We are a consumer toy brand and have our toys made under contract.
For next season we want a light-up toy robot figure that walks, for children of 3 and over, sold standing in a window carton.

1. Volume is 200,000 a year. The body is always white; the trim comes in three colours and changes from batch to batch.
2. With its arms down it fits a carton space 260 mm high, 220 mm wide and 110 mm deep, wherever in its stride it stopped.
3. It weighs no more than 500 g with its cells.
4. On fresh alkaline cells it walks forward unaided on a smooth table at 12 mm/s or more. Its chest twists and its arms swing as it goes.
5. A child can set each arm at least 70° forward or back, and turn the head at least 25° each way. Arms keep their setting while it walks.
6. Face, chest and both hands light up, and it plays sounds and music.
7. It runs at 4.5 V nominal from AA cells (IEC LR6), and also works on rechargeable AA cells. A cell put in backwards does no harm.
8. The cells are reached only with a tool, and the cover's fastener stays with the cover.
9. One switch stops everything, and a child's finger can work it.
10. Holding its legs or twisting its body while it runs does no damage. Neither does a push of 15 N on a hand or a foot.
11. Head, hands and feet withstand the 90 N pull of EN 71-1.
12. The repair bench can change a head, arm, leg, drive or circuit board without breaking the body.

Processes, materials and suppliers are open.

The designer's answer:

**Loads from the brief**

I plan for 375 g with cells, or 3.7 N. A foot dragging under all of that at a friction of 0.4 needs 1.5 N. A 15 N push on a hand 89 mm below the shoulder gives 1.3 N m there.

**Decisions**

1. **It shuffles instead of stepping.** The legs stand 35 mm from the middle and the boots are 28 mm in half width. With one foot lifted, even a flat boot would end 7 mm short of the body's middle, and the robot would fall sideways. So both boots stay down and slide ±5 mm in opposite senses. Each boot has two rubber-tyred rollers, and a gravity pawl lets the front one turn forward only. A turn of the crank gains up to 4 × 5 = 20 mm. In whole ratchet teeth of 2.55 mm that is 17.9 mm.

2. **One motor drives everything, through 48:1.** Two legs need 2 × 1.5 N × 5 mm = 15 mN m, so I rate the crank at 20 mN m. A size 130 motor stalls at about 2.9 mN m on 4.1 V.
   - Two gear stages (16:1, about 75% efficient) would stall at 35 mN m, with little room for a clutch above the working load.
   - Three stages (10:30, 10:40, 10:40, about 65%) stall at 90 mN m and turn at 53 rpm under load. That gives 17.9 × 53/60 = 16 mm/s.
   - A second motor for the waist would add 24 g and another 0.33 A at stall.

3. **A clutch gives way before the motor stalls.** The last wheel rides over six 45° teeth of a dog on the shaft. With friction of 0.25 they slip at 7.5 N × 4.8 mm × tan 59° = 60 mN m, so held legs see 12 N at mid stroke, and more near its ends. On rechargeable cells the motor stalls at 70 mN m, which leaves a thin margin. Friction of 0.32 would use it up, so the spring must be matched to the teeth's measured friction before release.

4. **Long sleeves keep the legs upright.** Each leg hangs on two 3 mm steel rods through an acetal slider. Its sleeves are 16 mm long with 0.1 mm of play, so the sole can rock fore and aft by about 0.1/16 × 100 = 0.6 mm. The slider runs down inside the thigh as a shank, and two screw bosses pass through it.

5. **Waist and arms borrow the left crank pin.**
   - A lever hangs from a cross rod 47 mm above the crank. Its peg, 25.2 mm below the rod, moves 5 × 25.2/47 = 2.7 mm and turns the torso ±8°.
   - The 5 mN m left at the crank gives about 34 mN m at the waist. Friction there is at most 3.7 N × 0.3 × 20 mm = 22 mN m; a raised arm's weight is still to be added.
   - The cross rod stays with the pelvis. It holds back a fork on each shoulder's hollow rocker, so the arms swing ±12° in opposite senses.
   - Stops at ±9° take a child's twist past the stroke into the shells. Within the stroke the clutch gives way, except at its very ends, where a twist back toward the middle loads the lever.

6. **The arms slip on rubber.** An arm fixed to its rocker would force the linkage when set by hand. An O-ring between them is to hold the setting and slip under a hand. The stops stand at ±93°, so an arm set at 80° can still swing 12°.

7. **The cells go in a shallow backpack.** Three cells do not divide between two boots, and their leads would flex at every stride. In the back they lie across, 14.8 mm apart. The upper gear train leans 14° forward. Upright, the motor cradle's rear corner would swing about 15 mm behind the axis, and the bay's wall is at 12 mm.

8. **A reversed cell stays open.** Each plus contact lies 0.6 mm behind its plastic guides. A standard pip of at least 1.0 mm reaches it and a flat minus end does not. A 0.75 A resettable fuse, not in the model yet, is to cover the rest; running takes about 0.25 A.

9. **Speaker and switch sit in the head.** The chest is full of board, drive and cells. The back of the helmet has room for a 28 mm speaker, with the slide switch below it. The neck turns in the torso against an O-ring and stops at ±30°, before its leads wind up.

10. **Four lamps, with leads through the joints.** One stands in the middle of the helmet, one (still to be drawn) on the board behind the chest jewel and one in each wrist. Leads pass through the 13 mm neck and the 4.8 mm rockers, with slack on a tray above the linkage. The legs have no wires. Only the two hands' plugs are alike.

11. **Colour comes from separate mouldings.** Painted trim would need masks on most shells. Separate pieces change colour with the plastic, and pegs or shaped seats place them for cement or, at the shoulder caps, for a screw.

**Making, at 200,000 a year**

- Shells, trim and gear case: injection moulded ABS, with main walls of 1.8 mm on torso and helmet, 1.5 mm on pelvis and limbs and 1.4 mm on the gear case. Most shells part on the middle plane, so screw bosses, bearings and ribs draw straight out.
- Visor, jewel and hands: injection moulded PC, for clear, tough windows.
- Pinion, second gear, dog, eccentrics, lever, sliders, rockers, rollers and pawls: moulded acetal. The first gear and output wheel are PA6, so each mesh pairs unlike plastics.
- Tyres: moulded TPE, stretched on.
- Crank shaft and cross rod: cold headed steel, with collars upset from the wire.
- Contacts: stamped 0.3 mm steel, nickel plated. Springs are coiled.
- Bought: motor, speaker, switch, hand and visor lamps, connectors, pins, O-rings, clips and screws.

**Assembly**

1. Build the clutch on the crank shaft, and press the pinion on the motor.
2. Load the gear case, screw on its cover, then add eccentrics, lever and cross rod.
3. Fit rollers and pawls to the soles and screw these into the boots. Close each leg round its slider and boot.
4. Press the rods into the pelvis front, slide on the legs, lower the gearbox into the sliders' flared slots, and close the pelvis.
5. Build head and arms.
6. Lay board, hips, arms and head in the chest, plug in the leads, and screw on the back and shoulder caps.
7. Fit cells and door, and test.

For repair, four screws release the shoulder caps and the back. Head, arms and legs are changed whole, because their trim is cemented over the seams.

**Check against the brief**

1. Volume and colours: met; every piece made for it but the circuit board is moulded, headed, coiled or stamped, and trim is separate.
2. Size: met; about 229 mm high, 194 mm wide and 85 mm deep, or 95 mm at full stride, in a space of 260 × 220 × 110 mm.
3. Mass: to be tested. The plan is 375 g; thick sections could bring it near 430 g.
4. Walking: to be tested. 16 mm/s assumes no slip, and the pawls work by weight alone, so their pins stay ungreased.
5. Posing: the range is met, with arms ±80° for 70° and head ±30° for 25°. Whether the O-rings hold the arms' setting while it walks is to be tested.
6. Light and sound: not yet met. The speaker and the three lamps of face and hands are there, but the board still needs the chest's lamp, and the chip that feeds the lamps and plays the sounds.
7. Supply: met on alkaline cells, and a reversed cell makes no contact. Rechargeable cells are to be tested: on 3.6 V the visor lamp drops from 16 mA to about 4 mA and is dim, so it needs a driver that holds its current.
8. Cell cover: met; it hooks in at the top, and a 4 mm retaining washer behind a 2.5 mm hole keeps its screw captive.
9. Switch: met as a stop, since it breaks the supply. Its lever stands only 1.5 mm out of the helmet, so a child's finger on it is to be tested.
10. Rough handling: to be tested. The clutch answers held legs, and the waist stops a twist past the stroke, but at the ends of the stroke the lever and crank pins bear the child's force. A 15 N push puts 15 × 89/15 = 89 N on an arm's stop, and about 15 × 101/9.4 = 160 N on each guide rod. The stresses in these parts must be worked out before release.
11. Pull of 90 N: to be tested. The neck's thinnest ring has 94 mm², so about 1 MPa, and a cuff's cement has π × 32 × 3 = 300 mm², so 0.3 MPa. A boot hangs on two hooks of 16 × 1.8 mm, so 1.6 MPa before bending. The bending of hooks, guide rods and the arms' split hubs has to be calculated first. Small trim relies on cement, and so does the visor when pushed inward.
12. Repair: met, as whole units; the torso's four screws free head and arms and bare the board, which has two of its own, and the pelvis's four then free legs and drive.

design.py (build123d, millimetres) builds the pieces and their assembly, and ends with product, the parts list, where each made piece names the folder of its shop programs. Its other words: bodies: what moves as one, the first standing still; joins: how the copies of a body hold; joints: a tree, each at 0 in the pose drawn; holds_by: the pair that keeps a setting, or hand, or load; stops: copies that meet at the end of a range; loops: pins that close a linkage; couples: gears, screws, belts and cables; followers: pushed along until they touch; rolls: how it runs on the floor; cables: drawn only; order: each copy with the way it comes from, and how far; show: about six seconds of the product at work; along: threaded on before the wire is fixed; pushed: stays until it is moved on; yearly: how many are made in a year; spec: the ratings, loads, sizes and flows of such a product; drives: what moves each axis. Part 1 of 4:

FILE: design.py
"""Light-up walking toy robot. It faces -y; its own left is +x."""

import math
from functools import cache

from build123d import *


FRONT, BACK, WHOLE = -1, 1, 0  # the two halves of a shell, and both together
SHARP = "corner"  # marks a corner of an outline; the curve runs smoothly through its other points

# Mouldings
WALL, LIMB_WALL, TRIM_WALL = 1.8, 1.5, 1.5
DRAFT = 0.7  # ribs, bosses and flats
PIN_DRAFT = 0.6  # core pins and journals
SKIN_DRAFT = 1.5  # glossy skins at the seam
SHUT_OFF_DRAFT, NOTCH_DRAFT = 5, 3  # where core and cavity close on each other, and beside a notch in a seam
SEAT_GAP = 0.1  # under and round a trim piece
LINE_W, LINE_DEPTH = 0.8, 0.4  # panel lines
PEG_D = 3
CORNER_R, ROOT_R = 0.7, 0.5  # inside corners between walls, and the roots of ribs and bosses
GATE_SINK = 0.5  # room for the stub of a gate
LIP_H, LEAD_IN = 0.8, 0.4  # the stepped lips of the seams, and the chamfer at a mouth
OUTSIDE = 45  # a depth that clears every shell

# Tapping screws; those of the shells are driven from behind or below
# A screw is (x, z, y of the joint or the two faces of what it clamps, depth of the pilot hole, which cores the boss down to the wall)
PILOT_D, SCREW_CLEAR = 1.8, 2.5  # for 2.3 screws
SMALL_PILOT_D, SMALL_BOSS_D = 1.55, 4.2  # for 2.0 screws
BOSS_D, TUBE_D, HEAD_ROOM_D, TUBE_FLOOR, SPIGOT = 4.6, 7.2, 4.9, 1.6, 1
WEB, BLADE_T = 2, 1.4  # lugs and blades that a screw clamps between boss and tube
LUG, BLADE = (-WEB / 2, WEB / 2), (-BLADE_T / 2, BLADE_T / 2)
PIERCED, EYE_D = WEB / 2 + SPIGOT, 4.8  # the joint of a boss that passes through the eye of a web, and that eye

# Main levels and ranges
WAIST_Z, SHOULDER_Z, NECK_Z, HEAD_Z, LEG_X = 112, 163, 166.8, 197, 35
THROW, TWIST, SWING, NECK_TURN, ARM_LIFT = 5, 8, 12, 30, 80
FORK_PLAY = 1  # degrees that the waist and the shoulders can go past their stroke
WAIST_STOP, ARM_STOP = TWIST + FORK_PLAY, ARM_LIFT + SWING + FORK_PLAY  # an arm that is set to its full lift swings up to level, clear of its stop
LEFT_ARM_POSE, RIGHT_ARM_POSE = -12, 0  # as set by hand on the friction rings

# Skins. A row is a section from (x, z) to (x, z), with its depth to the front and back and its fullness at each side.
# Level rows are (z, half width, front, back, fullness).
CHEST_LEVELS = ((WAIST_Z, 28.3, 23.4, 23.6, 2.5), (117, 29, 24.2, 24, 2.5), (121, 31, 25.6, 25, 2.5), (127, 35.3, 28, 26.5, 2.4),
                (136, 39.3, 31, 28.3, 2.3), (145, 41.3, 32.5, 29, 2.3), (155, 40, 32, 28.5, 2.3), (164, 36.5, 27.5, 25, 2.4),
                (171, 32.5, 18, 16, 2.7), (174.5, 28.5, 8, 8, 3))
YOKE_LEVELS = ((146, 30, 29.5, 24, 2.5), (155, 30, 29, 23.5, 2.5), (160, 29, 26.5, 22, 2.6), (163.3, 27.5, 22.5, 20, 2.6), (165.2, 25, 17.5, 17.5, 2.6))
PELVIS_LEVELS = ((75.3, 7, 8, 8, 2.3), (78.3, 15.4, 15, 15, 2.7), (83.4, 20, 20, 20, 3), (89.5, 25, 23, 23, 3.2), (98, 29.8, 25, 24.5, 3.4),
                 (105, 31, 25, 24.5, 3.3), (111, 31, 24, 24, 3.1))
BOOT_LEVELS = ((-3, 28.6, 48.3, 37.5, 2.9), (3, 28.3, 48, 37, 2.9), (10, 27.6, 47.3, 36, 2.9), (16, 26.2, 45.3, 33.5, 2.8), (21, 24.2, 41.5, 29.5, 2.7),
               (25, 22.5, 35, 25, 2.6), (28, 21.2, 26, 21, 2.5), (30.4, 20.3, 18.5, 18.5, 2.4))
SHOULDER = ((42, 143.7, 50.5, 143.7, 4.5, 4.5, 2.2, 2.2), (37, 145.5, 55, 145.5, 10, 10, 2.3, 2.3), (33.5, 149.5, 59.5, 149.5, 15.5, 15.5, 2.4, 2.5),
            (31, 156, 63.5, 156, 19.3, 19.3, 2.4, 2.7), (30.5, 163, 66, 163, 20.3, 20.3, 2.3, 2.7), (31.6, 173, 70, 173, 19, 19, 2.2, 2.6),
            (34.2, 180.5, 73.8, 180.5, 15.8, 15.8, 2.1, 2.3), (40, 186.2, 73.6, 186.2, 11.8, 11.8, 2, 2.1), (47.6, 190.3, 68, 190.3, 7, 7, 2, 2),
            (53, 191.9, 63, 191.9, 3.5, 3.5, 2, 2), (56, 192.3, 60, 192.3, 1.4, 1.4, 2, 2))
ARM = ((56.5, 100.5, 88.4, 92, 16.4, 16.4, 2, 2), (58, 108.5, 94, 101, 18, 18, 2, 2), (62, 119.5, 96.7, 116, 17.3, 17.3, 2, 2),
       (68, 128.5, 94, 129.5, 13.3, 13.3, 2, 2), (69.4, 135, 92, 138, 11.8, 11.8, 2, 2), (68.2, 141, 87.8, 147.3, 11.3, 11.3, 2, 2),
       (65, 146, 83.4, 157.5, 11.8, 11.8, 2, 2), (62.8, 149, 77.8, 167, 12, 12, 2, 2), (60.7, 150.5, 70.5, 173, 12, 12, 2, 2),
       (58, 151, 62.5, 174.8, 12, 12, 2, 2), (55, 151, 55, 175, 12, 12, 2, 2))
THIGH = ((22, 63, 49.3, 63, 13.8, 13.8, 2.2, 2.2), (21, 71, 49.8, 71, 14.3, 14.3, 2.2, 2.2), (20.8, 80, 49.7, 80, 15, 15, 2.7, 2.2),
         (25.9, 89.5, 48.2, 89.5, 15.2, 15.2, 4, 2.3), (30.5, 98, 46, 98, 15, 15, 5.5, 2.4), (31.6, 104, 44.8, 104, 13.6, 13.6, 6, 2.6),
         (31.7, 108.3, 41.8, 108.3, 10.5, 10.5, 5.5, 2.6), (31.7, 110.3, 38, 110.3, 7, 7, 5, 2.6))
SHIN = ((15.5, 30.5, 55.5, 30.5, 17.5, 17.5, 2.4, 2.4), (12.5, 34, 57.3, 34, 19.7, 19.7, 2.4, 2.4), (11.3, 41, 57.7, 41, 20.5, 20.5, 2.4, 2.4),
        (12.5, 52, 57, 52, 20, 20, 2.4, 2.4), (15, 61, 55.3, 61, 18.4, 18.4, 2.4, 2.4), (17.5, 67, 53.2, 67, 16.8, 16.8, 2.4, 2.4),
        (19.3, 69.5, 51.3, 69.5, 15.6, 15.6, 2.3, 2.3))
SIDE_PAD = ((20, 200, 33.6, 200, 9, 9, 3, 3.5), (20, 206, 33.2, 206, 8.6, 8.6, 3, 3.5), (18, 212, 31.9, 212, 8, 8, 3, 3.5),
            (17, 216.3, 30, 216.3, 7, 7, 3, 3.2), (17, 218.3, 27, 218.3, 5.5, 5.5, 3, 3))

# Head; outlines (x, z) that start on the middle are halves
HEAD_R, RIM_R, CREST_R, CREST_SEAT_R, VISOR_R = 31, 32.2, 31.9, 30.3, 30.7
VISOR = ((0, 180), (13, 182.1), (19.5, 184.7), (24.2, 187.6, SHARP), (27, 193.2), (28, 199.5), (25.2, 207.2), (21.2, 211.6), (16.7, 214.7, SHARP), (10, 210.3, SHARP))
VISOR_LAND = ((15.5, -27.2), (31, -8.7))  # (x, y): flats that blunt the window's side edges
VISOR_BEVEL, VISOR_TABS = (48.6, -15.3, 37), ((-8, 8, 207, 212.5), (-6, 6, 178.4, 183))  # behind the window
VISOR_RIM = (1.6, 0.4)  # width and height
VISOR_PRISM = (2.4, 0.45)
BROW = ((12, 208, SHARP), (18, 215.5, SHARP), (12, 221, SHARP))
CREST = ((5.8, 216.1, SHARP), (9.1, 218.6), (11.7, 221.7), (14.2, 226), (16, 231, SHARP))
CREST_RIM, CREST_BUMP_W, CREST_BUMP_Y, CREST_RELIEF = 2.2, 11, (-24.5, -15), 0.5
FIN_ANGLES, FIN_W, FIN_L = (35, 43), 2.4, 22
EAR_AT, EAR_TILT, EAR_D, EAR_RING = (32.4, 189), -10, 20, (15.5, 9.5, 1.8)
EAR_STRIP, EAR_STRIP_W, EAR_STRIP_T = ((33.4, 197.5), (33.2, 206), (31.9, 212), (30.8, 214.7)), 4.4, 1.6
NECK_D = 33.6
STEM_D, STEM_BORE, STEM_FLANGE_D, STEM_FLANGE_Z = 19, 13, 23, (160.3, 162.3)
RING_GROOVE_D, RING_GROOVE_W, RING_Z, RING_CORD = 17, 2, 164, 1.5  # O-ring 17 x 1.5, squeezed 20% and greased: the neck's friction
NECK_LUG_W, NECK_LUG_R = 6, 15
HEAD_SCREWS = tuple((way * x, *rest) for x, *rest in ((15, 218.5, 1, 13), (12.5, 175.8, PIERCED, 16.5)) for way in (1, -1))
HEAD_LIPS = ((32, 45), (87, 142))  # from and to, in degrees from the crown
SPEAKER_Z, SPEAKER_Y, SOUND_HOLE_D, SOUND_PITCH = 203, 20, 2.4, 5.2
SWITCH_Z, SWITCH_Y = 182.5, 19.9
HOLDER_EYE_D, HOLDER_LEG_W = 7.6, 4  # the lamp's holder stands on the two lower screws

# Torso
NECKLINE = ((0, 154.5), (7.7, 155.6), (11.8, 157), (16, 160.3), (18.8, 165.3), (19.6, 170.2, SHARP), (31, 175.5, SHARP), (31, 182, SHARP))
NECK_BEVEL = (2.6, 1.2)  # width and depth
ABDOMEN = ((8.3, 133.2, SHARP), (13.8, 130.3), (19.5, 126.5), (27, 122.3), (36, 117.5, SHARP), (36, 108, SHARP))
ABDOMEN_DEPTH, BUCKLE_W, BUCKLE_Z = 0.6, 15, 118.5
ABDOMEN_LINES = (((-12.5, 128.6), (-8, 127.1), (0, 126.6), (8, 127.1), (12.5, 128.6)), ((-23, 121.5), (-12, 121.9), (0, 122.1), (12, 121.9), (23, 121.5)),
                 ((8.5, 118), (17, 117.9), (26, 117.6)), ((-8.5, 118), (-17, 117.9), (-26, 117.6)))
CHEST_LINES = (((8.5, 141.8), (14.3, 143.6), (19.3, 148.3), (25.5, 151.4), (32.5, 152.8)), ((32.8, 131.8), (27.5, 134.3), (23.8, 131.8), (22.8, 127.5)))
FLANK_LINE = ((34, 152), (35.8, 148), (35.5, 142), (33.9, 136))
JEWEL_Z, JEWEL, BEZEL, BEZEL_Y = 150, (11, 14), (17.6, 22.4), -35.3
COLLAR_PEG = (13.5, 161)
CAP = ((38, 189.5, SHARP), (40.3, 186), (43, 182.3), (47, 179), (53.6, 176.4), (58.5, 172.2), (60.8, 166.9), (61.3, 162.8, SHARP),
       (85, 162.8, SHARP), (85, 200, SHARP), (38, 200, SHARP))
CAP_SEAT, CAP_PROUD, SHOULDER_WALL = 1.1, 0.5, 2.1
CAP_PEG_AT, CAP_TILT, BLADE_W = (66.5, 188), 45, 6
CAP_SCREW = (38.3, 174, BLADE, 10.5)  # it closes the shoulder and clamps the cap's blade
ARMHOLE = ((0, -13), (8.4, -10.4), (13.6, -5), (15.3, 1.5), (14.5, 7.8), (11.6, 11.6), (6.5, 13), (0, 13.6, SHARP))  # (y, z) from the shoulder's axis: the raised arm's pit passes
CAP_PANEL, CAP_RELIEF = ((0, -1.5), (4.5, -2.3), (7.5, -5.5), (8.5, -12), (8.5, -30, SHARP)), 0.5  # (y, distance across the peg)
HUB_D, HUB_FLANGE_D, HUB_X, HUB_RIB_X, HUB_END_X, HUB_WALL = 12, 17, 45, (47, 48.4), 55, 2.3  # the arm's hub and the rib that it turns in
HUB_ROOT_R = 3  # inside the arm, where a pull on the hand passes from its wall into the hub
SHOULDER_RING_D, SHOULDER_RING_X, SHOULDER_GROOVE_D = 7.5, 50.6, 10.3  # O-ring 7.5 x 1.5, squeezed 20%: the friction between arm and rocker
ARM_LUG_X, ARM_LUG_W, ARM_LUG_R, ARM_STOP_T = (48.6, 54), 10, 15, 2  # the lug on the hub, and the shelves that stop it
TORSO_SCREWS = tuple((way * x, *rest) for x, *rest in ((33, 134, 1, 14), CAP_SCREW) for way in (1, -1))
WAIST_D, WAIST_BORE, WAIST_FLANGE_D, WAIST_FLANGE_Z = 38.4, 35.4, 42, (114, 115.5)
WAIST_CHAMFER = 0.3  # on the torso's bore, which so clears the journal's rounded corners
WAIST_SHELF_X, WAIST_SHELF_T = (4, 13), 1.2  # the torso stands on the flange by four shelves
WAIST_EAR, WAIST_EAR_Y = (23, 116.5), (-7.5, 2)  # ears on the flange: their screws close the journal, and their ends are the waist's stops
WAIST_STOP_X, WAIST_STOP_Y = (21.6, 23.4), -10.2
TRAY_W, TRAY_Z, TRAY_T, TRAY_TIP_Y = 42, (149, 154.5), 1.2, -6  # the leads' slack lies on this tray, above the linkage and between the forks
RUN, CLOSE_RUN = 0.2, 0.1  # running play of moulded faces, and of the bores that set a mesh or guide a leg
KNURL_GRIP, ROD_GRIP = 0.09, 0.04  # a bore in acetal, and one in ABS, is this much under a shaft's plain size; the knurl stands 0.15 over it

# Battery bay for three AA cells (IEC LR6, up to 14.5 x 50.5)
CELL_D, CELL_L, CELL_PITCH, BAY_Z = 14.3, 50.3, 14.8, 142.3
BAY_W, BAY_H, BAY_WALL, BAY_FLOOR_Y, BACKPACK_Y = 56, 44.6, 1.6, 13.6, 30.2
CELL_Y = BAY_FLOOR_Y + CELL_D / 2
DOOR_T, DOOR_SCREW_Z, DOOR_HOOK_X, DOOR_HOOK_W, DOOR_HOOK_T = 1.6, 115.6, 12, 7, 1.3
DOOR_CLIP, DOOR_SWING = (1.5, 4, 0.4), 9  # a retaining washer DIN 6799 in the groove of the door's screw keeps it captive; the door swings on its hooks
CONTACT_T, CONTACT_W, CONTACT_H, BARB, BARB_L = 0.3, 9, CELL_D, 0.3, 2
CONTACT_SLOT, KEY_H, KEY_LAP = 0.4, 1.2, 1.3  # the contacts' guides: a plus pip passes between them, and a flat minus end does not
DIMPLE_D, DIMPLE_H = 3, 0.3  # each plus face is embossed, so that the shortest pip of IEC LR6 (1.0) reaches it
TONGUE_W, TONGUE_L, TONGUE_R, TONGUE_SLIT = 4.6, 2.2, 0.3, 0.6  # a lanced tongue stands in the bore of each minus spring
CELL_SPRING_D, CELL_SPRING_WIRE, CELL_SPRING_COILS, CELL_SPRING_FREE = 6, 0.5, 3, 9  # 5.4 N, 4 N on a cell of 49.2, and no set when pressed solid
CELL_SPRING_L = BAY_W - 2 * CONTACT_T - DIMPLE_H - CELL_L
TAG_W, TAG_L, TAG_HOLE = 3, 5.5, 1.5

# Arms and hands
WRIST_AT, WRIST_TILT = (72.45, 96.25), 15
WRIST_D, WRIST_L, CUFF_D, CUFF_H = 32, 3, 39.5, 4.8
LEFT_CUFF_STEP, RIGHT_CUFF_STEP = (34.5, 5.8), (38, 7)  # the step toward the hand: diameter, and the whole height
HAND_D, HAND_L, HAND_WALL, HAND_FLANGE_T = 29.6, 23, 1.2, 1.2
HAND_FLAT_X = WRIST_D / 2 - GATE_SINK  # a flat on each hand's flange takes the gate, under the cuff
DOME_RINGS, DOME_PRISM = ((0, 1), (23, 6), (45, 12), (66, 15)), (4.4, 0.9)  # prisms inside the dome: degrees from its pole and number; width and height
BLASTER_STEPS = ((HAND_D, WRIST_L, 13.5), (24, 13.5, 19))  # fluted drums: size over the ribs, start and end
REED_D, REEDS = 0.8, 3  # fine reeds in each flute of the first drum
BLASTER_RIB, BARREL_D, MUZZLE_D, BARREL_CIRCLE, BARRELS = (0.85, 3.4), 5.4, 3, 14, 6
BAND = ((64, 141, SHARP), (76, 143.8), (85, 146), (88, 148, SHARP), (100, 149, SHARP), (100, 131.4, SHARP), (64, 129, SHARP))
ELBOW_AT, ELBOW_TILT, ELBOW_D, BAND_PEG = (95.2, 138.3), 16, 10, (80.5, 137)
BUTTON_AT, BUTTON_TILT, BUTTON_D = (57.9, 114.7), 160, 11
ARM_LINES = (((92.5, 127.5), (89.8, 122.5), (89.6, 115), (86.6, 109.7), (84.8, 102.5), (85.5, 96)), ((66.5, 124), (66, 118), (63.7, 110.7), (61, 103.5)),
             ((76.2, 145), (74.6, 150), (70.2, 154.7), (64, 156)))
ARM_SCREWS = ((67.5, 165.5, 1, 10), (80, 123, -3, 10.5), (71.5, 112, -5, 10))
WRIST_LAMP = 0.5  # depth of the lamp's flange below the wrist

# Pelvis, legs and boots
BELT = ((0, 99.8, SHARP), (9.1, 104.2, SHARP), (9.1, 108.7, SHARP))
BELT_FRAME, BELT_PEGS, BELT_LINE = 1.8, ((-4, 105.5), (4, 105.5)), ((-7.4, 107), (7.4, 107))
APRON, APRON_LINE = ((8, 78.5, SHARP), (8, 103, SHARP)), ((-7.4, 85.4), (7.4, 85.4))
RELIEF = 0.7
PELVIS_RING_AT, PELVIS_RING, PELVIS_RING_Y = (13.4, 95.5), (8.6, 4.8), -25.8
PELVIS_SCREWS = tuple((way * 7, 81.6, LUG, 14.5) for way in (1, -1))  # these clamp the gear case's lugs
HIP_PAD = (31.7, 35, 108.5, 111)
HIP_INSERT = ((0, 84), (6.5, 85.3), (10.3, 90), (9.3, 96), (4.8, 101.2), (0, 103))  # (y, z)
HIP_PEG_Z, HIP_RIM, HIP_RELIEF = 91, 1.2, 0.5
SIDE_STRIP_W, SIDE_STRIP_Z = 9, (64.3, 86)
KNEE_GUARD = ((22.5, 68.6, SHARP), (22.5, 69.8, SHARP), (29, 71.7), (35.3, 72.3), (41.6, 71.7), (48.1, 69.8, SHARP), (48.1, 68.6, SHARP))
SHIN_PANEL = ((27, 68, SHARP), (23.6, 53), (24.5, 39.5, SHARP), (36.7, 35), (49, 39.5, SHARP), (50, 53), (46.5, 68, SHARP))
KNEE_AT, KNEE = (36.7, 64), (18.2, 7)
KNEE_PEGS = ((KNEE_AT[0] - 4.5, KNEE_AT[1]), (KNEE_AT[0] + 4.5, KNEE_AT[1]))
SHIN_DISC_AT, SHIN_DISC_TILT, SHIN_DISC_D = (60.6, 53), 12, 21
LEG_SCREWS = ((38, 99, PIERCED, 14.5), (LEG_X, 78, PIERCED, 15.3), (LEG_X, 42, -8, 11.5))  # the upper two bosses pass through the slider's shank
SHANK = ((38, 106.8), (43.3, 101), (43.3, 94), (40.5, 76), (38.5, 72.5), (31.5, 72.5), (29.5, 76), (29.5, 86), (31.8, 95.2))
SHANK_RIM, SHANK_Y = 1.5, 3.5
BOOT_RIM_Z, DECK_Z, SOLE_Z, BOOT_BAND_T = 3, BOOT_LEVELS[-1][0], 1.8, 1.3
BAND_TOE = ((0, -42.3), (7, -41.6), (11.4, -39.6), (15, -35.6), (18.2, -28.7), (20.3, -22, SHARP), (20.3, -12, SHARP))  # (x, y)
BAND_TOP = ((-55, 29, SHARP), (-24.2, 29, SHARP), (-21.2, 25.8), (-17.5, 22), (-12, 17.3), (0, 16), (12, 17.5), (24, 20.3), (45, 22, SHARP))  # (y, z)
BAND_FOOT = ((-55, 16.3, SHARP), (-46, 16.8), (-40, 18.4), (-32, 19.5, SHARP), (-29.7, 13), (-28, 3.4, SHARP), (-8, 3.4, SHARP), (2, 5.8), (12, 10), (24, 13.3), (45, 15, SHARP))
HOOK_X, HOOK_L, HOOK_T, HOOK_LIP = 7, 16, 1.8, 2.2  # the shin closes under these
RUNNER_X, RUNNER_Y = (11.6, 13.4), 13  # two flat runners under the shin stand on the boot's deck, so the ankle cannot rock
SOLE_SCREWS_Y, SOLE_PILOTS, SOLE_JOINT_Z = (-39, 9), (7.5, 16), 12.5

# Rollers and pawls
TYRE_D, TYRE_W, TYRE_RIBS, TYRE_STRETCH, ROLLER_D, ROLLER_L = 13, 10, 24, 0.4, 8, 16
AXLE_D, AXLE_L, AXLE_Z, AXLES_Y = 2, 24, TYRE_D / 2, (-28, 27)
RATCHET_TEETH, RATCHET_R, RATCHET_ROOT_R, RATCHET_PHASE = 16, 5, 4.1, 17
PAWL_AT = (AXLES_Y[0] + 9.5, 13)  # (y, z)
PAWL_WEIGHT, PAWL_LIFT = (7.5, 0.7, 2.1), 20  # reach, underside and top of its weight; a rib stops it before it can fall over
PAWL_CLEAR = 0.8  # between its finger and the tyre: more than the end play of pawl and roller together

# Gearbox: three spur stages, 48 to 1
MODULE, PINION_TEETH, FIRST_TEETH, SECOND_TEETH, OUTPUT_TEETH, SHIFT, BACKLASH = 0.5, 10, 30, 40, 40, 0.25, 0.06
TRAIN_LEAN = 14
CRANK_AT = Vector(0, 0, 98)
TRAIN_UP = Vector(0, -math.sin(math.radians(TRAIN_LEAN)), math.cos(math.radians(TRAIN_LEAN)))
SECOND_AT = CRANK_AT + Vector(0, 0, MODULE * (PINION_TEETH + OUTPUT_TEETH) / 2)
FIRST_AT = SECOND_AT + TRAIN_UP * MODULE * (PINION_TEETH + SECOND_TEETH) / 2
MOTOR_AT = FIRST_AT + TRAIN_UP * MODULE * (PINION_TEETH + FIRST_TEETH) / 2
CASE_X, CASE_SPLIT_X, CASE_RIB_X, LUG_END_X, CASE_WALL, GEAR_ROOM = 11.5, 2, (8, 9.3), -6, 1.4, 0.7
CASE_EDGE_R = CORNER_R + CASE_WALL
MOTOR_PAD_D, MOTOR_PAD_Z = 2.4, 5.3  # the motor's square end stands on two pads, clear of its cradle's rounded corner
CASE_SCREWS, COVER_LUG_T = ((-11.7, 88.2), (11.7, 88.2), (-9, 144.5)), 2.3  # (y, z)
GEAR_PIN_D, FIRST_PIN_L, SECOND_PIN_L, GEAR_PIN_END, GEAR_PIN_SEAT, GEAR_BORE = 2, 14, 20, 12, 2.04, 2.1
PIN_SLOT = 0.3  # the second pin locates the cover; the first one's seat is this much longer toward it, and only keeps the cover from turning
GEAR_GATE_R = 3.6  # the gates lie on the wheels' faces, which the cover's bosses hold off its roof
MOTOR_PINION_X, FIRST_X, SECOND_X, OUTPUT_X = (6, 10), (2.2, 7, 9.5), (-4.2, 4, 6.5), (-2.8, -0.3)
PIN_GRIP = 0.03  # the gears' pins stand in thin bosses
PINION_ROOF_X = 10.7  # the motor's shaft ends flush with its pinion, under the cover
SHAFT_D, SHAFT_L, SHAFT_SQUARE, SHAFT_COLLAR, SHAFT_TIP, SQUARE_GRIP = 3, 27, 2.2, (4.8, 1.8), 0.6, 0.06
SHAFT_CLIP, SPRING_WASHER_T = (2.5, 6, 0.4), 0.5  # retaining washer GB/T 896: groove, outside, thickness
CLUTCH_TEETH, CLUTCH_R, CLUTCH_H, DOG_END_X = 6, (2.8, 4.8), 0.8, 3.3
SPRING_D, SPRING_WIRE, SPRING_COILS, SPRING_FREE, SPRING_L = 7, 0.6, 3, 8.8, 5  # 7.5 N on the teeth's crests, which bear at their rim: it slips at 0.06 N m
JOURNAL_D, JOURNAL_X, CRANK_DISC_X, CRANK_PIN_D, CRANK_PIN_END = 6, 10, (11.7, 13.6), 3.5, 19.2

# Leg sliders, waist lever and shoulder rockers
GUIDE_D, GUIDE_L, GUIDES = 3, 35, ((22, 105.7), (22, 96.3))
SLIDER_L, SLEEVE_D, SLEEVE_ROOT_R, CHEEK_X = 16, 5.8, 0.3, (16.2, 19.6)
GUIDE_SEAT_Y, GUIDE_GRIP_L = SLIDER_L / 2 + THROW + 0.3, 2.8
GUIDE_FIT, GUIDE_FLOAT = 0.04, 0.24  # play of the rods' rear seats: the upper ones are slots that hold closely in height; all else is room for the halves' unlike shrinkage
TONGUE_Z, TONGUE_Y, TONGUE_T, TONGUE_END_X = (95.2, 106.8), 6, 2.2, 33.6
ROD_D, ROD_Z, ROD_L, ROD_COLLAR, ROD_SLEEVE_D = 2.5, 145, 60, (4.5, 1.2), 5.2
LEVER_X, LEVER_PEG_D, WAIST_FORK_X, FORK_GAP = (14, 15.8), 4, 18, 0.3
LEVER_W, LEVER_CHEEK, LEVER_NECK_Z = (5.6, 10, 7.6), 3.6, 109.5  # widths at its eye, at its peg and in the waist's bore
LEVER_PEG_Z = ROD_Z - (ROD_Z - CRANK_AT.Z) * (WAIST_FORK_X * math.tan(math.radians(TWIST)) + FORK_GAP / 2) / THROW
ROCKER_D, ROCKER_NECK_D, ROCKER_BORE, FORK_T = 8, 8.8, 4.8, 2
FORK_X = (SHOULDER_Z - ROD_Z) * math.tan(math.radians(SWING)) / math.tan(math.radians(TWIST))

# Board, with (x, z) of what stands on it
BOARD_W, BOARD_H, BOARD_T, BOARD_Y, BOARD_Z = 36, 27, 1, -23.6, 143.5
BOARD_SCREWS, BOARD_HOLE, BOARD_CORNER = ((-14, 134.5), (14, 134.5)), 2.2, 4
LEAD_D = 0.9  # 28 AWG
ZH, PH = (1.5, 3.5, 4.5, 5.5, 0.7), (2, 4.5, 6, 8, 0.75)  # JST series: pitch, width and height of the header, height with its plug, and hole
# (x, z, ways, series): only the two hands' plugs are alike, and the cells' plug enters no other socket
SOCKETS = {"head": (0, 154, 6, ZH), "left hand": (13, 154, 2, ZH), "right hand": (-13, 154, 2, ZH), "motor": (-13.75, 147.5, 3, ZH), "cells": (13, 147.5, 2, PH)}

# Bought units
MOTOR_D, MOTOR_FLATS, MOTOR_L, MOTOR_SHAFT_D, MOTOR_SHAFT_L, MOTOR_BOSS, MOTOR_TABS = 20.4, 15.4, 25.1, 2, 8, (6.15, 1.6), (15.2, 2.1)  # size 130
MOTOR_CORNER_R = 1  # where the can's flats meet its round
MOTOR_HOLES, MOTOR_HOLE_D, MOTOR_PEG_D = 12.4, 1.6, 1.45  # its two M2 holes, and the cover's pegs that locate it by them
TIE_X, TIE_W, TIE_T, TIE_LEADS_Y = -22.5, 2.5, 1, -8  # cable tie 2.5 x 160, which holds the motor's leads on its cradle
SPEAKER_D, SPEAKER_H, SPEAKER_RIM, SPEAKER_RIM_H, SPEAKER_TRAY, SPEAKER_FLOOR, SPEAKER_CUP, SPEAKER_VENT = 28, 5, 2, 0.6, 2.6, 22, 13.5, 2.2
SWITCH_BODY, SWITCH_PLATE, SWITCH_HOLES, SWITCH_LEVER, SWITCH_TRAVEL, SWITCH_TAGS = (10.6, 5.7, 5), (19.5, 0.4), 15, (3, 9), 3, 3  # SS-12F15
LAMP_D, LAMP_FLANGE, LAMP_LEADS = 5, (5.8, 1), 4


# ---------------------------------------------------------------- skins, outlines and drafted features


def sin(degrees):
    return math.sin(math.radians(degrees))


def cos(degrees):
    return math.cos(math.radians(degrees))


def tan(degrees):
    return math.tan(math.radians(degrees))


def level(rows):
    """Level sections about the middle, as rows."""
    return tuple((-half, z, half, z, front, back, full, full) for z, half, front, back, full in rows)


CHEST, YOKE, PELVIS, BOOT = map(level, (CHEST_LEVELS, YOKE_LEVELS, PELVIS_LEVELS, BOOT_LEVELS))


@cache
def even(rows, count=22):
    """Rows at even steps, on fair curves through the given ones."""
    steps = [math.hypot(math.dist(a[:2], b[:2]), math.dist(a[2:4], b[2:4]), b[4] - a[4]) for a, b in zip(rows, rows[1:])]
    rates = [[(v - u) / h for u, v in zip(a, b)] for a, b, h in zip(rows, rows[1:], steps)]
    inner = [[(p * g + q * h) / (g + h) for p, q in zip(a, b)] for a, b, h, g in zip(rates, rates[1:], steps, steps[1:])]
    slopes, out = [rates[0], *inner, rates[-1]], []
    for i in range(count):
        s, k = i * sum(steps) / (count - 1), 0
        while k < len(steps) - 1 and s > steps[k]:
            s, k = s - steps[k], k + 1
        t, h = s / steps[k], steps[k]
        out.append([(1 + 2 * t) * (1 - t) ** 2 * a + t * (1 - t) ** 2 * h * p + t * t * (3 - 2 * t) * b + t * t * (t - 1) * h * q
                    for a, b, p, q in zip(rows[k], rows[k + 1], slopes[k], slopes[k + 1])])
    return out


def seam_ends(rows, k, inset, ends=(1, 1)):
    """The two ends of row k on the seam, moved by inset into the body; the skin's flares there, and what the row loses at each side."""
    row, before, after = rows[k], rows[max(k - 1, 0)], rows[min(k + 1, len(rows) - 1)]
    a, b = Vector(row[0], 0, row[1]), Vector(row[2], 0, row[3])
    across = (b - a).normalized()
    along = Vector(-across.Z, 0, across.X)
    step_a, step_b = (Vector(after[i] - before[i], 0, after[i + 1] - before[i + 1]) for i in (0, 2))
    run = (step_a + step_b).dot(along) / 2
    flares = [math.atan2(-step_a.dot(across), step_a.dot(along)), math.atan2(step_b.dot(across), step_b.dot(along)),
              math.atan2(after[4] - before[4], run), math.atan2(after[5] - before[5], run)]
    weights = [0.3 + math.tan(f) ** 2 for f in flares]
    shift = sum(w * math.sin(f) for w, f in zip(weights, flares)) / sum(weights)
    for end, moved in ((rows[0], ends[0]), (rows[-1], -ends[1])):  # rows near an end follow its face
        shift += (moved - shift) * max(0, 1 - (math.dist(row[:2], end[:2]) + math.dist(row[2:4], end[2:4])) / 16) ** 2
    less = [inset * (1 - shift * math.sin(f)) / math.cos(f) for f in flares]
    return a + across * less[0] + along * shift * inset, b - across * less[1] + along * shift * inset, flares, less


def cross_section(rows, k, side, inset, ends, drafted):
    """The outline of row k, moved by inset into the body."""
    row, (a, b, flares, less) = rows[k], seam_ends(rows, k, inset, ends)
    across = (b - a).normalized()
    along = Vector(-across.Z, 0, across.X)
    middle, half, edges = (a + b) / 2, (b - a).length / 2, []
    for way in [side] if side else [FRONT, BACK]:
        depth = row[4] - less[2] if way == FRONT else row[5] - less[3]
        lean = drafted * tan(SKIN_DRAFT) * depth / max(min(math.cos(f) for f in flares[:2]), 0.4)
        crown = Vector(0, way * depth, 0) + along * (abs(side) * tan(DRAFT) * depth * {0: 1, len(rows) - 1: -1}.get(k, 0))
        points = []
        for angle in range(0, 181, 15):
            c, s, full = -cos(angle), abs(sin(angle)), row[6] if angle < 90 else row[7]
            r = (abs(c) ** full + s ** full) ** (-1 / full)
            points.append(middle + across * (half - lean * r * s) * r * c + crown * r * s)
        tangents = [(across * lean + crown * end) * math.radians(15) for end in (1, -1)]
        edges.append(Edge.make_spline(points, tangents, parameters=list(range(len(points))), scale=False))
    return Wire([*edges, Edge.make_line(a, b)] if side else edges)


@cache
def skin(rows, side, inset=0, ends=(1, 1), drafted=True):
    """A smooth solid through rows, lying inset under the surface. ends: by how many insets its first and last face move in."""
    laid = even(rows)
    return Solid.make_loft([cross_section(laid, k, side, inset, ends, drafted) for k in range(len(laid))])


def boot_skin(inset=0):
    return skin(BOOT, WHOLE, inset, drafted=False)


def ball(radius, side):
    """A half of the helmet's sphere, or all of it."""
    return Solid.make_sphere(radius, Plane((0, 0, HEAD_Z), x_dir=(0, 0, -1), z_dir=(0, side or 1, 0)), angle1=0 if side else -90)


def spot(axis, u, v, depth):
    """The point (u, v) of an outline seen along axis, at that depth."""
    return Vector({"x": (depth, u, v), "y": (u, depth, v), "z": (u, v, depth)}[axis])


def flipped(points):
    return tuple((-p[0], *p[1:]) for p in points)


def both_sides(half):
    """A whole outline from its half."""
    return (*half, *flipped([p for p in half[::-1] if p[0]]))


def corners(*points):
    return tuple((*p, SHARP) for p in points)


def block(u0, u1, v0, v1):
    return corners((u0, v0), (u1, v0), (u1, v1), (u0, v1))


def stripe(line, width):
    """The outline of a stripe along an open line."""
    points, sides = [Vector(p) for p in line], ([], [])
    for k, p in enumerate(points):
        way = (points[min(k + 1, len(points) - 1)] - points[max(k - 1, 0)]).normalized() * width / 2
        mark = (SHARP,) * (k in (0, len(points) - 1))
        sides[0].append((p.X + way.Y, p.Y - way.X, *mark))
        sides[1].append((p.X - way.Y, p.Y + way.X, *mark))
    return (*sides[0], *sides[1][::-1])


def outline(points, axis, depth, grow):
    """A closed wire through points, grown all round."""
    flat, count = [Vector(p[:2]) for p in points], len(points)
    sense = math.copysign(1, sum(a.cross(b).Z for a, b in zip(flat, flat[1:] + flat[:1])))
    placed = []
    for k, p in enumerate(flat):
        come, go = (p - flat[k - 1]).normalized(), (flat[(k + 1) % count] - p).normalized()
        out = Vector(come.Y + go.Y, -come.X - go.X) * (sense * grow / (1 + come.dot(go)))
        placed.append(spot(axis, p.X + out.X, p.Y + out.Y, depth))
    sharp = [k for k, p in enumerate(points) if len(p) > 2]
    if not sharp:
        return Wire([Edge.make_spline(placed, periodic=True)])
    runs = [[placed[k % count] for k in range(a, b + 1)] for a, b in zip(sharp, [*sharp[1:], sharp[0] + count])]
    return Wire([Edge.make_spline(run) if len(run) > 2 else Edge.make_line(*run) for run in runs])


def prism(points, start, end, draft=DRAFT, grow=0, axis="y"):
    """An outline drawn out from start to end. It narrows by draft on the way, or widens if that is negative."""
    first = outline(points, axis, start, grow)
    if not draft:
        return Solid.extrude(Face(first), spot(axis, 0, 0, end - start))
    last = outline(points, axis, end, grow - abs(end - start) * tan(draft))
    if any(len(p) < 3 for p in points):
        return Solid.make_loft([first, last], ruled=True)
    sides = [Face(Wire.make_polygon([a @ 0, a @ 1, b @ 1, b @ 0])) for a, b in zip(first.edges(), last.edges())]
    return Solid(Shell([Face(first), *sides, Face(last)]))


def post(d, at, start, end, draft=DRAFT, axis="y"):
    """A round post or pin of diameter d at start, drafted like a prism."""
    a, b, length = spot(axis, *at, start), spot(axis, *at, end), abs(end - start)
    if not draft:
        return Solid.make_cylinder(d / 2, length, Plane(a, z_dir=b - a))
    return Solid.make_cone(d / 2, d / 2 - length * tan(draft), length, Plane(a, z_dir=b - a))


def rib(u0, u1, v0, v1, side, tip=0):
    """A rib in a half shell, from its tip out to the wall."""
    return prism(block(u0, u1, v0, v1), side * tip, side * OUTSIDE, -DRAFT)


def aimed(at, tilt):
    """A frame on the seam at (x, z), whose z rises by tilt from the level."""
    return Plane((at[0], 0, at[1]), x_dir=(sin(tilt), 0, -cos(tilt)), z_dir=(cos(tilt), 0, sin(tilt)))


SHOULDER_AXIS = aimed((0, SHOULDER_Z), 0)
WRIST = aimed(WRIST_AT, -90 - WRIST_TILT)
EAR = aimed(EAR_AT, EAR_TILT)
SHIN_DISC = aimed(SHIN_DISC_AT, SHIN_DISC_TILT)
CAP_FRAME = aimed(CAP_PEG_AT, CAP_TILT)


def barrel(d, start, end, side, frame=Plane.XY):
    """Half a cylinder on the seam along the frame's z, with draft on its ends."""
    whole = Solid.make_cylinder(d / 2, end - start + 2, Plane((0, 0, start - 1), x_dir=(0, -side, 0), z_dir=(0, 0, 1)))
    return frame.from_local_coords((whole & prism(block(-d, d, start, end), 0, side * d)).solid())


def stud(d, deep, edge, side, frame):
    """Half a round button on the seam, whose face lies in the frame."""
    with BuildPart() as button:
        add(barrel(d, -deep, 0, side))
        fillet(button.edges().filter_by(GeomType.ELLIPSE).sort_by(Axis.Z)[-1], edge)
    return frame.from_local_coords(button.solid())


def mirrored(solids):
    """These, and their like on the other side."""
    return [*solids, *(s.mirror(Plane.YZ) for s in solids)]


def panel_lines(lines, floor, side):
    """Cutters for grooves along lines, down to the skin floor."""
    return [prism(stripe(line, LINE_W), 0, side * OUTSIDE, 0) - floor for line in lines]


def lip(line, wall, side):
    """A stretch of stepped seam: the lip that stands on a back half, or the cutter for its rebate in a front one. line(inset): its points (x, z)."""
    outer, inner = (line(inset) for inset in (wall / 2 + 0.05, wall - 0.05 if side == BACK else wall + 0.4))
    points = [(*p, SHARP) if k in (0, len(edge) - 1) else p for edge in (outer, inner[::-1]) for k, p in enumerate(edge)]
    return prism(points, 0.2, -LIP_H, 2) if side == BACK else prism(points, 0.2, -LIP_H - 0.15, 2, SEAT_GAP)


def skin_lip(rows, end, low, high, wall, side):
    """The lip along one end (0 or 1) of a skin's rows, between two heights."""
    laid = even(rows)
    along = [k for k, row in enumerate(laid) if low <= row[2 * end + 1] <= high]
    return lip(lambda inset: [(p.X, p.Z) for p in (seam_ends(laid, k, inset)[end] for k in along)], wall, side)


def stepped(side):
    """Lips are added to a back half, and their rebates are cut from a front one."""
    return Mode.ADD if side == BACK else Mode.SUBTRACT


def lead_in(d, at, mouth, way, axis="y"):
    """The chamfer at the mouth of a bore that runs on this way."""
    return post(d + 2 * LEAD_IN, at, mouth, mouth + way * (LEAD_IN + 0.1), 45, axis)


def inner_prism(centre, radius, rim, high, pull):
    """A pyramid on the inside of a sphere, whose corners lie in the directions rim. Its tip leans along the core's pull, so that every facet draws."""
    middle = sum(rim, Vector()).normalized()
    base = [centre + way * (radius + 0.15) / way.dot(middle) for way in rim]
    tip = centre + middle * radius + pull * high / abs(middle.dot(pull))
    return Solid(Shell([Face(Wire.make_polygon(base)), *(Face(Wire.make_polygon([a, b, tip])) for a, b in zip(base, base[1:] + base[:1]))]))


def off_seam(edges):
    """Those of a half shell's edges that do not lie in its seam."""
    return edges.filter_by(lambda edge: abs(edge.center().Y) > SEAT_GAP)


def end_edge(body, end):
    """The edge round the lower (0) or upper (-1) face of half a skin."""
    return off_seam(body.faces().sort_by(Axis.Z)[end].edges())


def faces_of(joint):
    """Where the front boss ends and the back tube's floor begins; they stand apart where they clamp a lug."""
    return joint if joint in (LUG, BLADE) else (joint, joint)


def screw_bosses(screws, side, reach=OUTSIDE):
    """Bosses in the front half, or tubes in the back one, from their tips out to reach."""
    if side == FRONT:
        tips = [(x, z, BOSS_D, faces_of(joint)[0]) for x, z, joint, _ in screws]
    else:
        tips = [(x, z, TUBE_D, joint[1] if joint in (LUG, BLADE) else joint - SPIGOT) for x, z, joint, _ in screws]
    return [post(d, (x, z), tip, side * reach, -DRAFT) for x, z, d, tip in tips if side * tip < reach]


def head_rooms(screws, grow=0):
    """The wells in the back half, down which the screws go."""
    return [post(HEAD_ROOM_D + 2 * grow, (x, z), faces_of(joint)[1] + TUBE_FLOOR - grow, OUTSIDE, -DRAFT) for x, z, joint, _ in screws]


def screw_holes(screws, side):
    """Pilot holes in the front half; wells, through holes and sockets for the bosses in the back one."""
    if side == FRONT:
        return [post(PILOT_D, (x, z), faces_of(joint)[0], faces_of(joint)[0] - depth, PIN_DRAFT) for x, z, joint, depth in screws]
    through = [post(SCREW_CLEAR, (x, z), faces_of(joint)[1], faces_of(joint)[1] + TUBE_FLOOR, 0) for x, z, joint, _ in screws]
    sockets = [post(BOSS_D + 2 * SEAT_GAP, (x, z), joint, joint - SPIGOT, -8) for x, z, joint, _ in screws if joint not in (LUG, BLADE)]
    return [*head_rooms(screws), *through, *sockets]


def peg_holes(pegs, side, start=5):
    return [post(PEG_D + SEAT_GAP, at, side * start, side * OUTSIDE, 0) for at in pegs]


def lamp_seat(frame, z, side):
    """The notches that trap a 5 mm lamp whose flange stands at z."""
    flange_d, flange_t = LAMP_FLANGE
    return [barrel(flange_d + 2 * SEAT_GAP, z - 0.05, z + flange_t + 0.1, side, frame), barrel(LAMP_D + SEAT_GAP, z, z + 5, side, frame),
            frame.from_local_coords(prism(block(-1.7, 1.7, z - 3, z + 0.5), 0, side * 0.3, 0))]


# ---------------------------------------------------------------- head

SOUND_HOLES = [(column * SOUND_PITCH * cos(30), SPEAKER_Z + (row - (4 - abs(column)) / 2) * SOUND_PITCH)
               for column in range(-2, 3) for row in range(5 - abs(column))]
SWITCH_SCREWS = [(way * SWITCH_HOLES / 2, SWITCH_Z) for way in (1, -1)]


def visor_window(grow=0):
    return prism(both_sides(VISOR), -3, -OUTSIDE, grow=grow)


def visor_lands():
    return mirrored([prism(corners(*VISOR_LAND, (VISOR_LAND[1][0], VISOR_LAND[0][1])), HEAD_Z - 11, HEAD_Z + 11, 0, axis="z")])


def helmet_body(side, inset=0):
    """Sphere, side pads and neck."""
    return [ball(HEAD_R - inset, side), *mirrored([skin(SIDE_PAD, side, inset)]), barrel(NECK_D - 2 * inset, NECK_Z + inset, HEAD_Z - 15, side)]


def helmet_notches(side):
    """Openings at the seam: the stem's bore, and the seats of ears and crest."""
    low, high, out = SIDE_PAD[0][1], EAR_STRIP[-1][1] + 4 * SEAT_GAP, HEAD_R + 0.3
    strip = prism(corners((out, low - 1), (40, low - 1), (40, high), (out - 5, high), (out - 2, low + 3), (out, low + 1.5)), 0, side * (EAR_STRIP_W / 2 + SEAT_GAP), NOTCH_DRAFT)
    return [barrel(STEM_BORE, STEM_FLANGE_Z[0] - 1, NECK_Z + WALL + 1, side), barrel(PEG_D + SEAT_GAP, HEAD_Z + HEAD_R - 4, HEAD_Z + HEAD_R + 2, side),
            *mirrored([barrel(PEG_D + SEAT_GAP, -7, 1, side, EAR), strip])]


def helmet_room(side):
    """The helmet's inside, with what stands in it."""
    with BuildPart() as room:
        add(helmet_body(side, WALL))
        add(screw_bosses(HEAD_SCREWS, side), mode=Mode.SUBTRACT)
        if side == FRONT:  # the lamp's holder lies on these ribs
            add([rib(x - 0.5, x + 0.5, z, z + HOLDER_EYE_D / 2, side, WEB / 2) for x, z, *_ in HEAD_SCREWS[2:]], mode=Mode.SUBTRACT)
        else:
            add(post(SPEAKER_D + 3, (0, SPEAKER_Z), SPEAKER_Y - 2.5, OUTSIDE, -DRAFT), mode=Mode.SUBTRACT)
            add(post(SPEAKER_D + 2 * SEAT_GAP, (0, SPEAKER_Z), SPEAKER_Y, SPEAKER_Y - 2.5, -3))
            add(post(SPEAKER_D - 2 * SPEAKER_RIM + 1, (0, SPEAKER_Z), SPEAKER_Y, OUTSIDE) & ball(HEAD_R - WALL, side))
            add([post(SMALL_BOSS_D, at, SWITCH_Y, OUTSIDE, -DRAFT) for at in SWITCH_SCREWS], mode=Mode.SUBTRACT)
    return room.part


def helmet_lips(side):
    arc = lambda span: lambda inset: [((HEAD_R - inset) * sin(a), HEAD_Z + (HEAD_R - inset) * cos(a)) for a in (span[0] + (span[1] - span[0]) * k / 8 for k in range(9))]
    return mirrored([lip(arc(span), WALL, side) for span in HEAD_LIPS])


def helmet_half(side):
    with BuildPart() as helmet:
        add(helmet_body(side))
        if side == FRONT:
            add(visor_window(VISOR_RIM[0]) & ball(HEAD_R + VISOR_RIM[1], side))
        with BuildPart() as raised:  # rim round the crest, brow and cooling fins
            add(prism(both_sides(CREST), 0, side * OUTSIDE, grow=CREST_RIM))
            if side == FRONT:
                add(prism(both_sides(BROW), 0, -OUTSIDE))
            fins = [[(r * sin(angle), HEAD_Z + r * cos(angle)) for r in (HEAD_R - 3, RIM_R + 2)] for angle in FIN_ANGLES]
            add(mirrored([prism(stripe(fin, FIN_W), 0, side * FIN_L / 2) for fin in fins]))
            add(ball(RIM_R, side), mode=Mode.INTERSECT)
        add(prism(both_sides(CREST), 0, side * OUTSIDE, -DRAFT) - ball(CREST_SEAT_R, side), mode=Mode.SUBTRACT)
        groove = (RING_Z - RING_GROOVE_W / 2, RING_Z + RING_GROOVE_W / 2)
        add([barrel(STEM_FLANGE_D, *STEM_FLANGE_Z, side), barrel(STEM_D, STEM_FLANGE_Z[1] - 0.5, groove[0], side),
             barrel(RING_GROOVE_D, STEM_FLANGE_Z[1], NECK_Z, side), barrel(STEM_D, groove[1], NECK_Z + 1, side)])
        add(helmet_room(side), mode=Mode.SUBTRACT)
        add(helmet_lips(side), mode=stepped(side))
        add(screw_bosses(HEAD_SCREWS, side, 0))
        if side == FRONT:
            add(prism(block(-NECK_LUG_W / 2, NECK_LUG_W / 2, STEM_FLANGE_Z[0] + 0.1, STEM_FLANGE_Z[1] - 0.2), -STEM_D / 2, -NECK_LUG_R))
            add(visor_window(), mode=Mode.SUBTRACT)
            add(visor_lands(), mode=Mode.SUBTRACT)
        else:
            add([post(SOUND_HOLE_D, at, SPEAKER_Y + 1, OUTSIDE, 0) for at in SOUND_HOLES], mode=Mode.SUBTRACT)
            wide, high = (SWITCH_LEVER[0] + SWITCH_TRAVEL + 1) / 2, (SWITCH_LEVER[0] + 1) / 2
            add(prism(block(-wide, wide, SWITCH_Z - high, SWITCH_Z + high), SWITCH_Y, OUTSIDE, 0), mode=Mode.SUBTRACT)
            add([post(SMALL_PILOT_D, at, SWITCH_Y, SWITCH_Y + 5.1, 0) for at in SWITCH_SCREWS], mode=Mode.SUBTRACT)
            add(mirrored([barrel(PEG_D + SEAT_GAP, -7, 1, FRONT, EAR)]), mode=Mode.SUBTRACT)  # the ears' pegs pass the lips
        add([*helmet_notches(side), *screw_holes(HEAD_SCREWS, side)], mode=Mode.SUBTRACT)
    return helmet.part

def make_helmet_front():
    return helmet_half(FRONT)


def make_helmet_back():
    return helmet_half(BACK)


def visor_bevel():
    """A cone that blunts the visor's back edge."""
    d, y, angle = VISOR_BEVEL
    return post(d, (0, HEAD_Z), y, 0, -angle)


def visor_prisms(radius):
    """A lattice of diamonds, as far as the window reaches; it keeps clear of the tabs."""
    pitch, high = VISOR_PRISM
    step, centre = math.degrees(pitch / math.sqrt(2) / radius), Vector(0, 0, HEAD_Z)
    way = lambda u, v: Vector(sin(u * step) * cos(v * step), -cos(u * step) * cos(v * step), sin(v * step))
    window = Face(outline(both_sides(VISOR), "y", 0, -0.4))

    def free(p):
        return p.Y < VISOR_BEVEL[1] + 2 and window.is_inside((p.X, 0, p.Z)) and not any(u0 - 0.2 < p.X < u1 + 0.2 and v0 - 0.2 < p.Z < v1 + 0.2 for u0, u1, v0, v1 in VISOR_TABS)
    cells = [[way(u + du, v + dv) for du, dv in ((0.96, 0), (0, 0.96), (-0.96, 0), (0, -0.96))] for u in range(-20, 21) for v in range(-12, 13) if (u + v) % 2 == 0]
    return [inner_prism(centre, radius, rim, high, Vector(0, 1, 0)) for rim in cells if all(free(centre + corner * radius) for corner in rim)]


def make_visor():
    """It goes in from behind. It is glossy outside; the prisms on its inside spread the lamp's light and hide the works."""
    seat = HEAD_R - WALL - SEAT_GAP
    with BuildPart() as visor:
        add(ball(VISOR_R, FRONT))
        add(visor_window(-SEAT_GAP), mode=Mode.INTERSECT)
        add(ball(seat - 0.2, FRONT), mode=Mode.SUBTRACT)
        add(visor_bevel(), mode=Mode.SUBTRACT)
        for tab in VISOR_TABS:
            add((prism(block(*tab), -10, -OUTSIDE, 0) & ball(seat, FRONT)) - ball(seat - 1.4, FRONT))
        for u0, u1, v0, v1 in VISOR_TABS:  # roots of the tabs
            root = prism(block(u0, u1, v0, v1), -10, -OUTSIDE, 0) & visor_window(-0.5)
            add((root & ball(VISOR_R - 0.5, FRONT)) - ball(seat - 1.4, FRONT))
        add(visor_prisms(seat - 0.2))
    return visor.part


def make_lamp_holder():
    """It holds the visor's lamp at the helmet's centre, facing forward."""
    eyes = [screw[:2] for screw in HEAD_SCREWS[2:]]
    with BuildPart() as holder:
        with BuildSketch(Plane.XZ):
            for x, z in eyes:
                SlotCenterPoint((x / 2, (z + HEAD_Z) / 2), (x, z), HOLDER_LEG_W)
            with Locations(*eyes):
                Circle(HOLDER_EYE_D / 2)
                Circle(EYE_D / 2, mode=Mode.SUBTRACT)
            with Locations((0, HEAD_Z)):
                Circle(LAMP_D / 2 + WEB)
                Circle((LAMP_D + SEAT_GAP) / 2, mode=Mode.SUBTRACT)
        extrude(amount=WEB / 2, both=True)
    return holder.part


def make_crest():
    front, back = CREST_BUMP_Y
    with BuildPart() as crest:
        add(ball(CREST_R, WHOLE))
        with BuildPart():  # bump
            with BuildSketch(Plane.XY.offset(HEAD_Z + 10)):
                with Locations((0, (front + back) / 2)):
                    RectangleRounded(CREST_BUMP_W, back - front, 3)
            extrude(amount=OUTSIDE)
            add(ball(CREST_R + CREST_RELIEF, WHOLE), mode=Mode.INTERSECT)
        add(prism(both_sides(CREST), -OUTSIDE, OUTSIDE, 0, -SEAT_GAP), mode=Mode.INTERSECT)
        furrow = prism(block(-CREST_BUMP_W / 2 + 0.5, CREST_BUMP_W / 2 - 0.5, -10, 18), HEAD_Z, HEAD_Z + OUTSIDE, 0, axis="z")
        add(furrow - ball(CREST_R - CREST_RELIEF + 0.1, WHOLE), mode=Mode.SUBTRACT)
        add(ball(CREST_SEAT_R + SEAT_GAP, WHOLE), mode=Mode.SUBTRACT)
        add(post(PEG_D, (0, 0), HEAD_Z + CREST_SEAT_R + 0.5, HEAD_Z + HEAD_R - WALL - 1, 0, "z"))
    return crest.part


def make_ear():
    """Cup, with the strip that runs up the side pad."""
    inner = [(x - EAR_STRIP_T * cos(EAR_TILT), z - EAR_STRIP_T * sin(EAR_TILT)) for x, z in EAR_STRIP]
    strip = ((*EAR_STRIP[0], SHARP), *EAR_STRIP[1:-1], (*EAR_STRIP[-1], SHARP), (*inner[-1], SHARP), *inner[-2:0:-1], (*inner[0], SHARP))
    with BuildPart() as ear:
        add(post(EAR_D, (0, 0), 0, -9, -4, "z"))
        fillet(ear.edges().sort_by(Axis.Z)[-1], 0.8)
        add(post(EAR_D - 2 * TRIM_WALL, (0, 0), -TRIM_WALL, -9, -4, "z"), mode=Mode.SUBTRACT)
        add(EAR.to_local_coords(prism(strip, -EAR_STRIP_W / 2, EAR_STRIP_W / 2, 0)))
        add(EAR.to_local_coords(ball(HEAD_R + SEAT_GAP, WHOLE)), mode=Mode.SUBTRACT)
        add(post(EAR_RING[1] - SEAT_GAP, (0, 0), 0, 1, 0, "z"))
        add(post(PEG_D, (0, 0), -1, -5, 0, "z"))
    return ear.part


def make_ear_ring():
    outer, inner, high = EAR_RING
    with BuildPart() as ring:
        with BuildSketch():
            Circle(outer / 2)
            Circle(inner / 2, mode=Mode.SUBTRACT)
        extrude(amount=high)
        fillet(ring.edges().group_by(Axis.Z)[-1], 0.7)
    return ring.part


# ---------------------------------------------------------------- torso

BAY_LOW, BAY_HIGH = BAY_Z - BAY_H / 2, BAY_Z + BAY_H / 2
CELLS_Z = [BAY_Z + k * CELL_PITCH for k in (-1, 0, 1)]
DOOR_Y = BACKPACK_Y - DOOR_T
CELLS_PLUS = (1, -1, 1)  # the end of the bay that each cell's pip points to; the cells lie in series
# End of the bay, height, and the cells that each contact serves: plus, minus and the two bridges
CONTACTS = ((1, CELLS_Z[2], 1), (-1, CELLS_Z[0], 1), (-1, BAY_Z + CELL_PITCH / 2, 2), (1, BAY_Z - CELL_PITCH / 2, 2))


def oval(size, start, end, draft=DRAFT, grow=0):
    """An upright oval about the jewel's centre, drafted like a prism."""
    less = grow - abs(end - start) * tan(draft)
    return Solid.make_loft([Wire.make_ellipse(size[1] / 2 + g, size[0] / 2 + g, Plane((0, y, JEWEL_Z), x_dir=(0, 0, 1), z_dir=(0, 1, 0)))
                            for y, g in ((start, grow), (end, less))], ruled=True)


def neckline(side, grow=0):
    return prism(both_sides(NECKLINE), 0, side * OUTSIDE, -DRAFT, grow)


def chest_body(side, inset=0):
    """The chest, with the sunken yoke round the neck; at the front that lies lower by the collar."""
    yoke = skin(YOKE, side, inset - (TRIM_WALL if side == BACK else 0))
    return skin(CHEST, side, inset) - (neckline(side, inset) - yoke)


def backpack(inset=0):
    with BuildPart() as pack:
        with BuildSketch(Plane.XZ.offset(-BACKPACK_Y + inset)):
            with Locations((0, BAY_Z)):
                RectangleRounded(BAY_W + 2 * (BAY_WALL + 0.2 - inset), BAY_H + 2 * (BAY_WALL + 0.2 - inset), 2.8 - inset)
        extrude(amount=BACKPACK_Y - inset, taper=-DRAFT)
    return pack.part


def bay(grow=0):
    return prism(block(-BAY_W / 2, BAY_W / 2, BAY_LOW, BAY_HIGH), BAY_FLOOR_Y - grow, OUTSIDE, -DRAFT, grow)


def hook_slots(reach=4):
    """Slots in the bay's top wall for the door's hooks."""
    return [prism(block(x - DOOR_HOOK_W / 2 - RUN, x + DOOR_HOOK_W / 2 + RUN, DOOR_Y - DOOR_HOOK_T - 2 * RUN, DOOR_Y + SEAT_GAP), BAY_HIGH, BAY_HIGH + reach, 0, axis="z")
            for x in (-DOOR_HOOK_X, DOOR_HOOK_X)]


BLADE_EYE = CAP_FRAME.to_local_coords(Vector(CAP_SCREW[0], 0, CAP_SCREW[1]))


def armhole(start, end):
    return prism(both_sides([(y, SHOULDER_Z + z, *mark) for y, z, *mark in ARMHOLE]), start, end, 0, axis="x")


def neck_bevel():
    """The cutter for the slope round one side of the neckline."""
    (wide, deep), chest, sections = NECK_BEVEL, skin(CHEST, FRONT), []
    front = lambda p: min(hit.Y for hit, _ in chest.find_intersection_points(Axis(p, (0, 1, 0))))
    edge = Edge.make_spline([Vector(x, 0, z) for x, z, *_ in NECKLINE[:6]])
    for along in (0.2, 0.35, 0.5, 0.65, 0.8, 0.9, 1):
        at, out = edge @ along, (edge % along).cross(Vector(0, -1, 0))
        foot, crest = at + Vector(0, front(at) + deep, 0), at + out * wide + Vector(0, front(at + out * wide), 0)
        a, b = foot - (crest - foot) * 0.2, crest + (crest - foot) * 0.5
        sections.append(Wire.make_polygon([a, b, (b.X, -OUTSIDE, b.Z), (a.X, -OUTSIDE, a.Z)]))
    return Solid.make_loft(sections)


def flank_groove():
    """The cutter for the panel line on the steep flank. Its outer wall leans out by 45 degrees, so that it leaves a square edge."""
    floor, line, sections = skin(CHEST, FRONT, LINE_DEPTH), Edge.make_spline([Vector(x, 0, z) for x, z in FLANK_LINE]), []
    for foot in line.positions([k / 6 for k in range(7)]):
        y = min(hit.Y for hit, _ in floor.find_intersection_points(Axis(foot + Vector(LINE_W / 2, 0, 0), (0, 1, 0))))
        root = foot + Vector(-LINE_W / 2, y + LINE_W, 0)
        sections.append(Wire.make_polygon([root, root + Vector(6, -6, 0), root + Vector(0, -6, 0)]))
    return (Solid.make_loft(sections) - floor).solid()


def torso_notches(side):
    """Bearings and openings at the seam."""
    shoulder = [(armhole(HUB_X, 100) & prism(block(HUB_END_X - 1, 90, 140, 190), 0, side * OUTSIDE)).solid(), barrel(HUB_D + RUN, HUB_X, HUB_END_X - 2, side, SHOULDER_AXIS),
                barrel(ROCKER_NECK_D + RUN, FORK_X, FORK_X + 8, side, SHOULDER_AXIS), barrel(PEG_D + SEAT_GAP, -3, 5, side, CAP_FRAME)]
    half = BLADE_W / 2 + 2 * RUN
    shoulder.append(CAP_FRAME.from_local_coords(prism(block(BLADE_EYE.X - half, BLADE_EYE.X + half, BLADE_EYE.Z + TUBE_D / 2 + 0.6, 2), 0, side * (BLADE_T / 2 + 2 * RUN), SHUT_OFF_DRAFT)))
    return [barrel(WAIST_D + 2 * RUN, WAIST_Z - 1, WAIST_FLANGE_Z[1], side), barrel(STEM_D + 2 * RUN, STEM_FLANGE_Z[0], NECK_Z + 2, side), *mirrored(shoulder)]
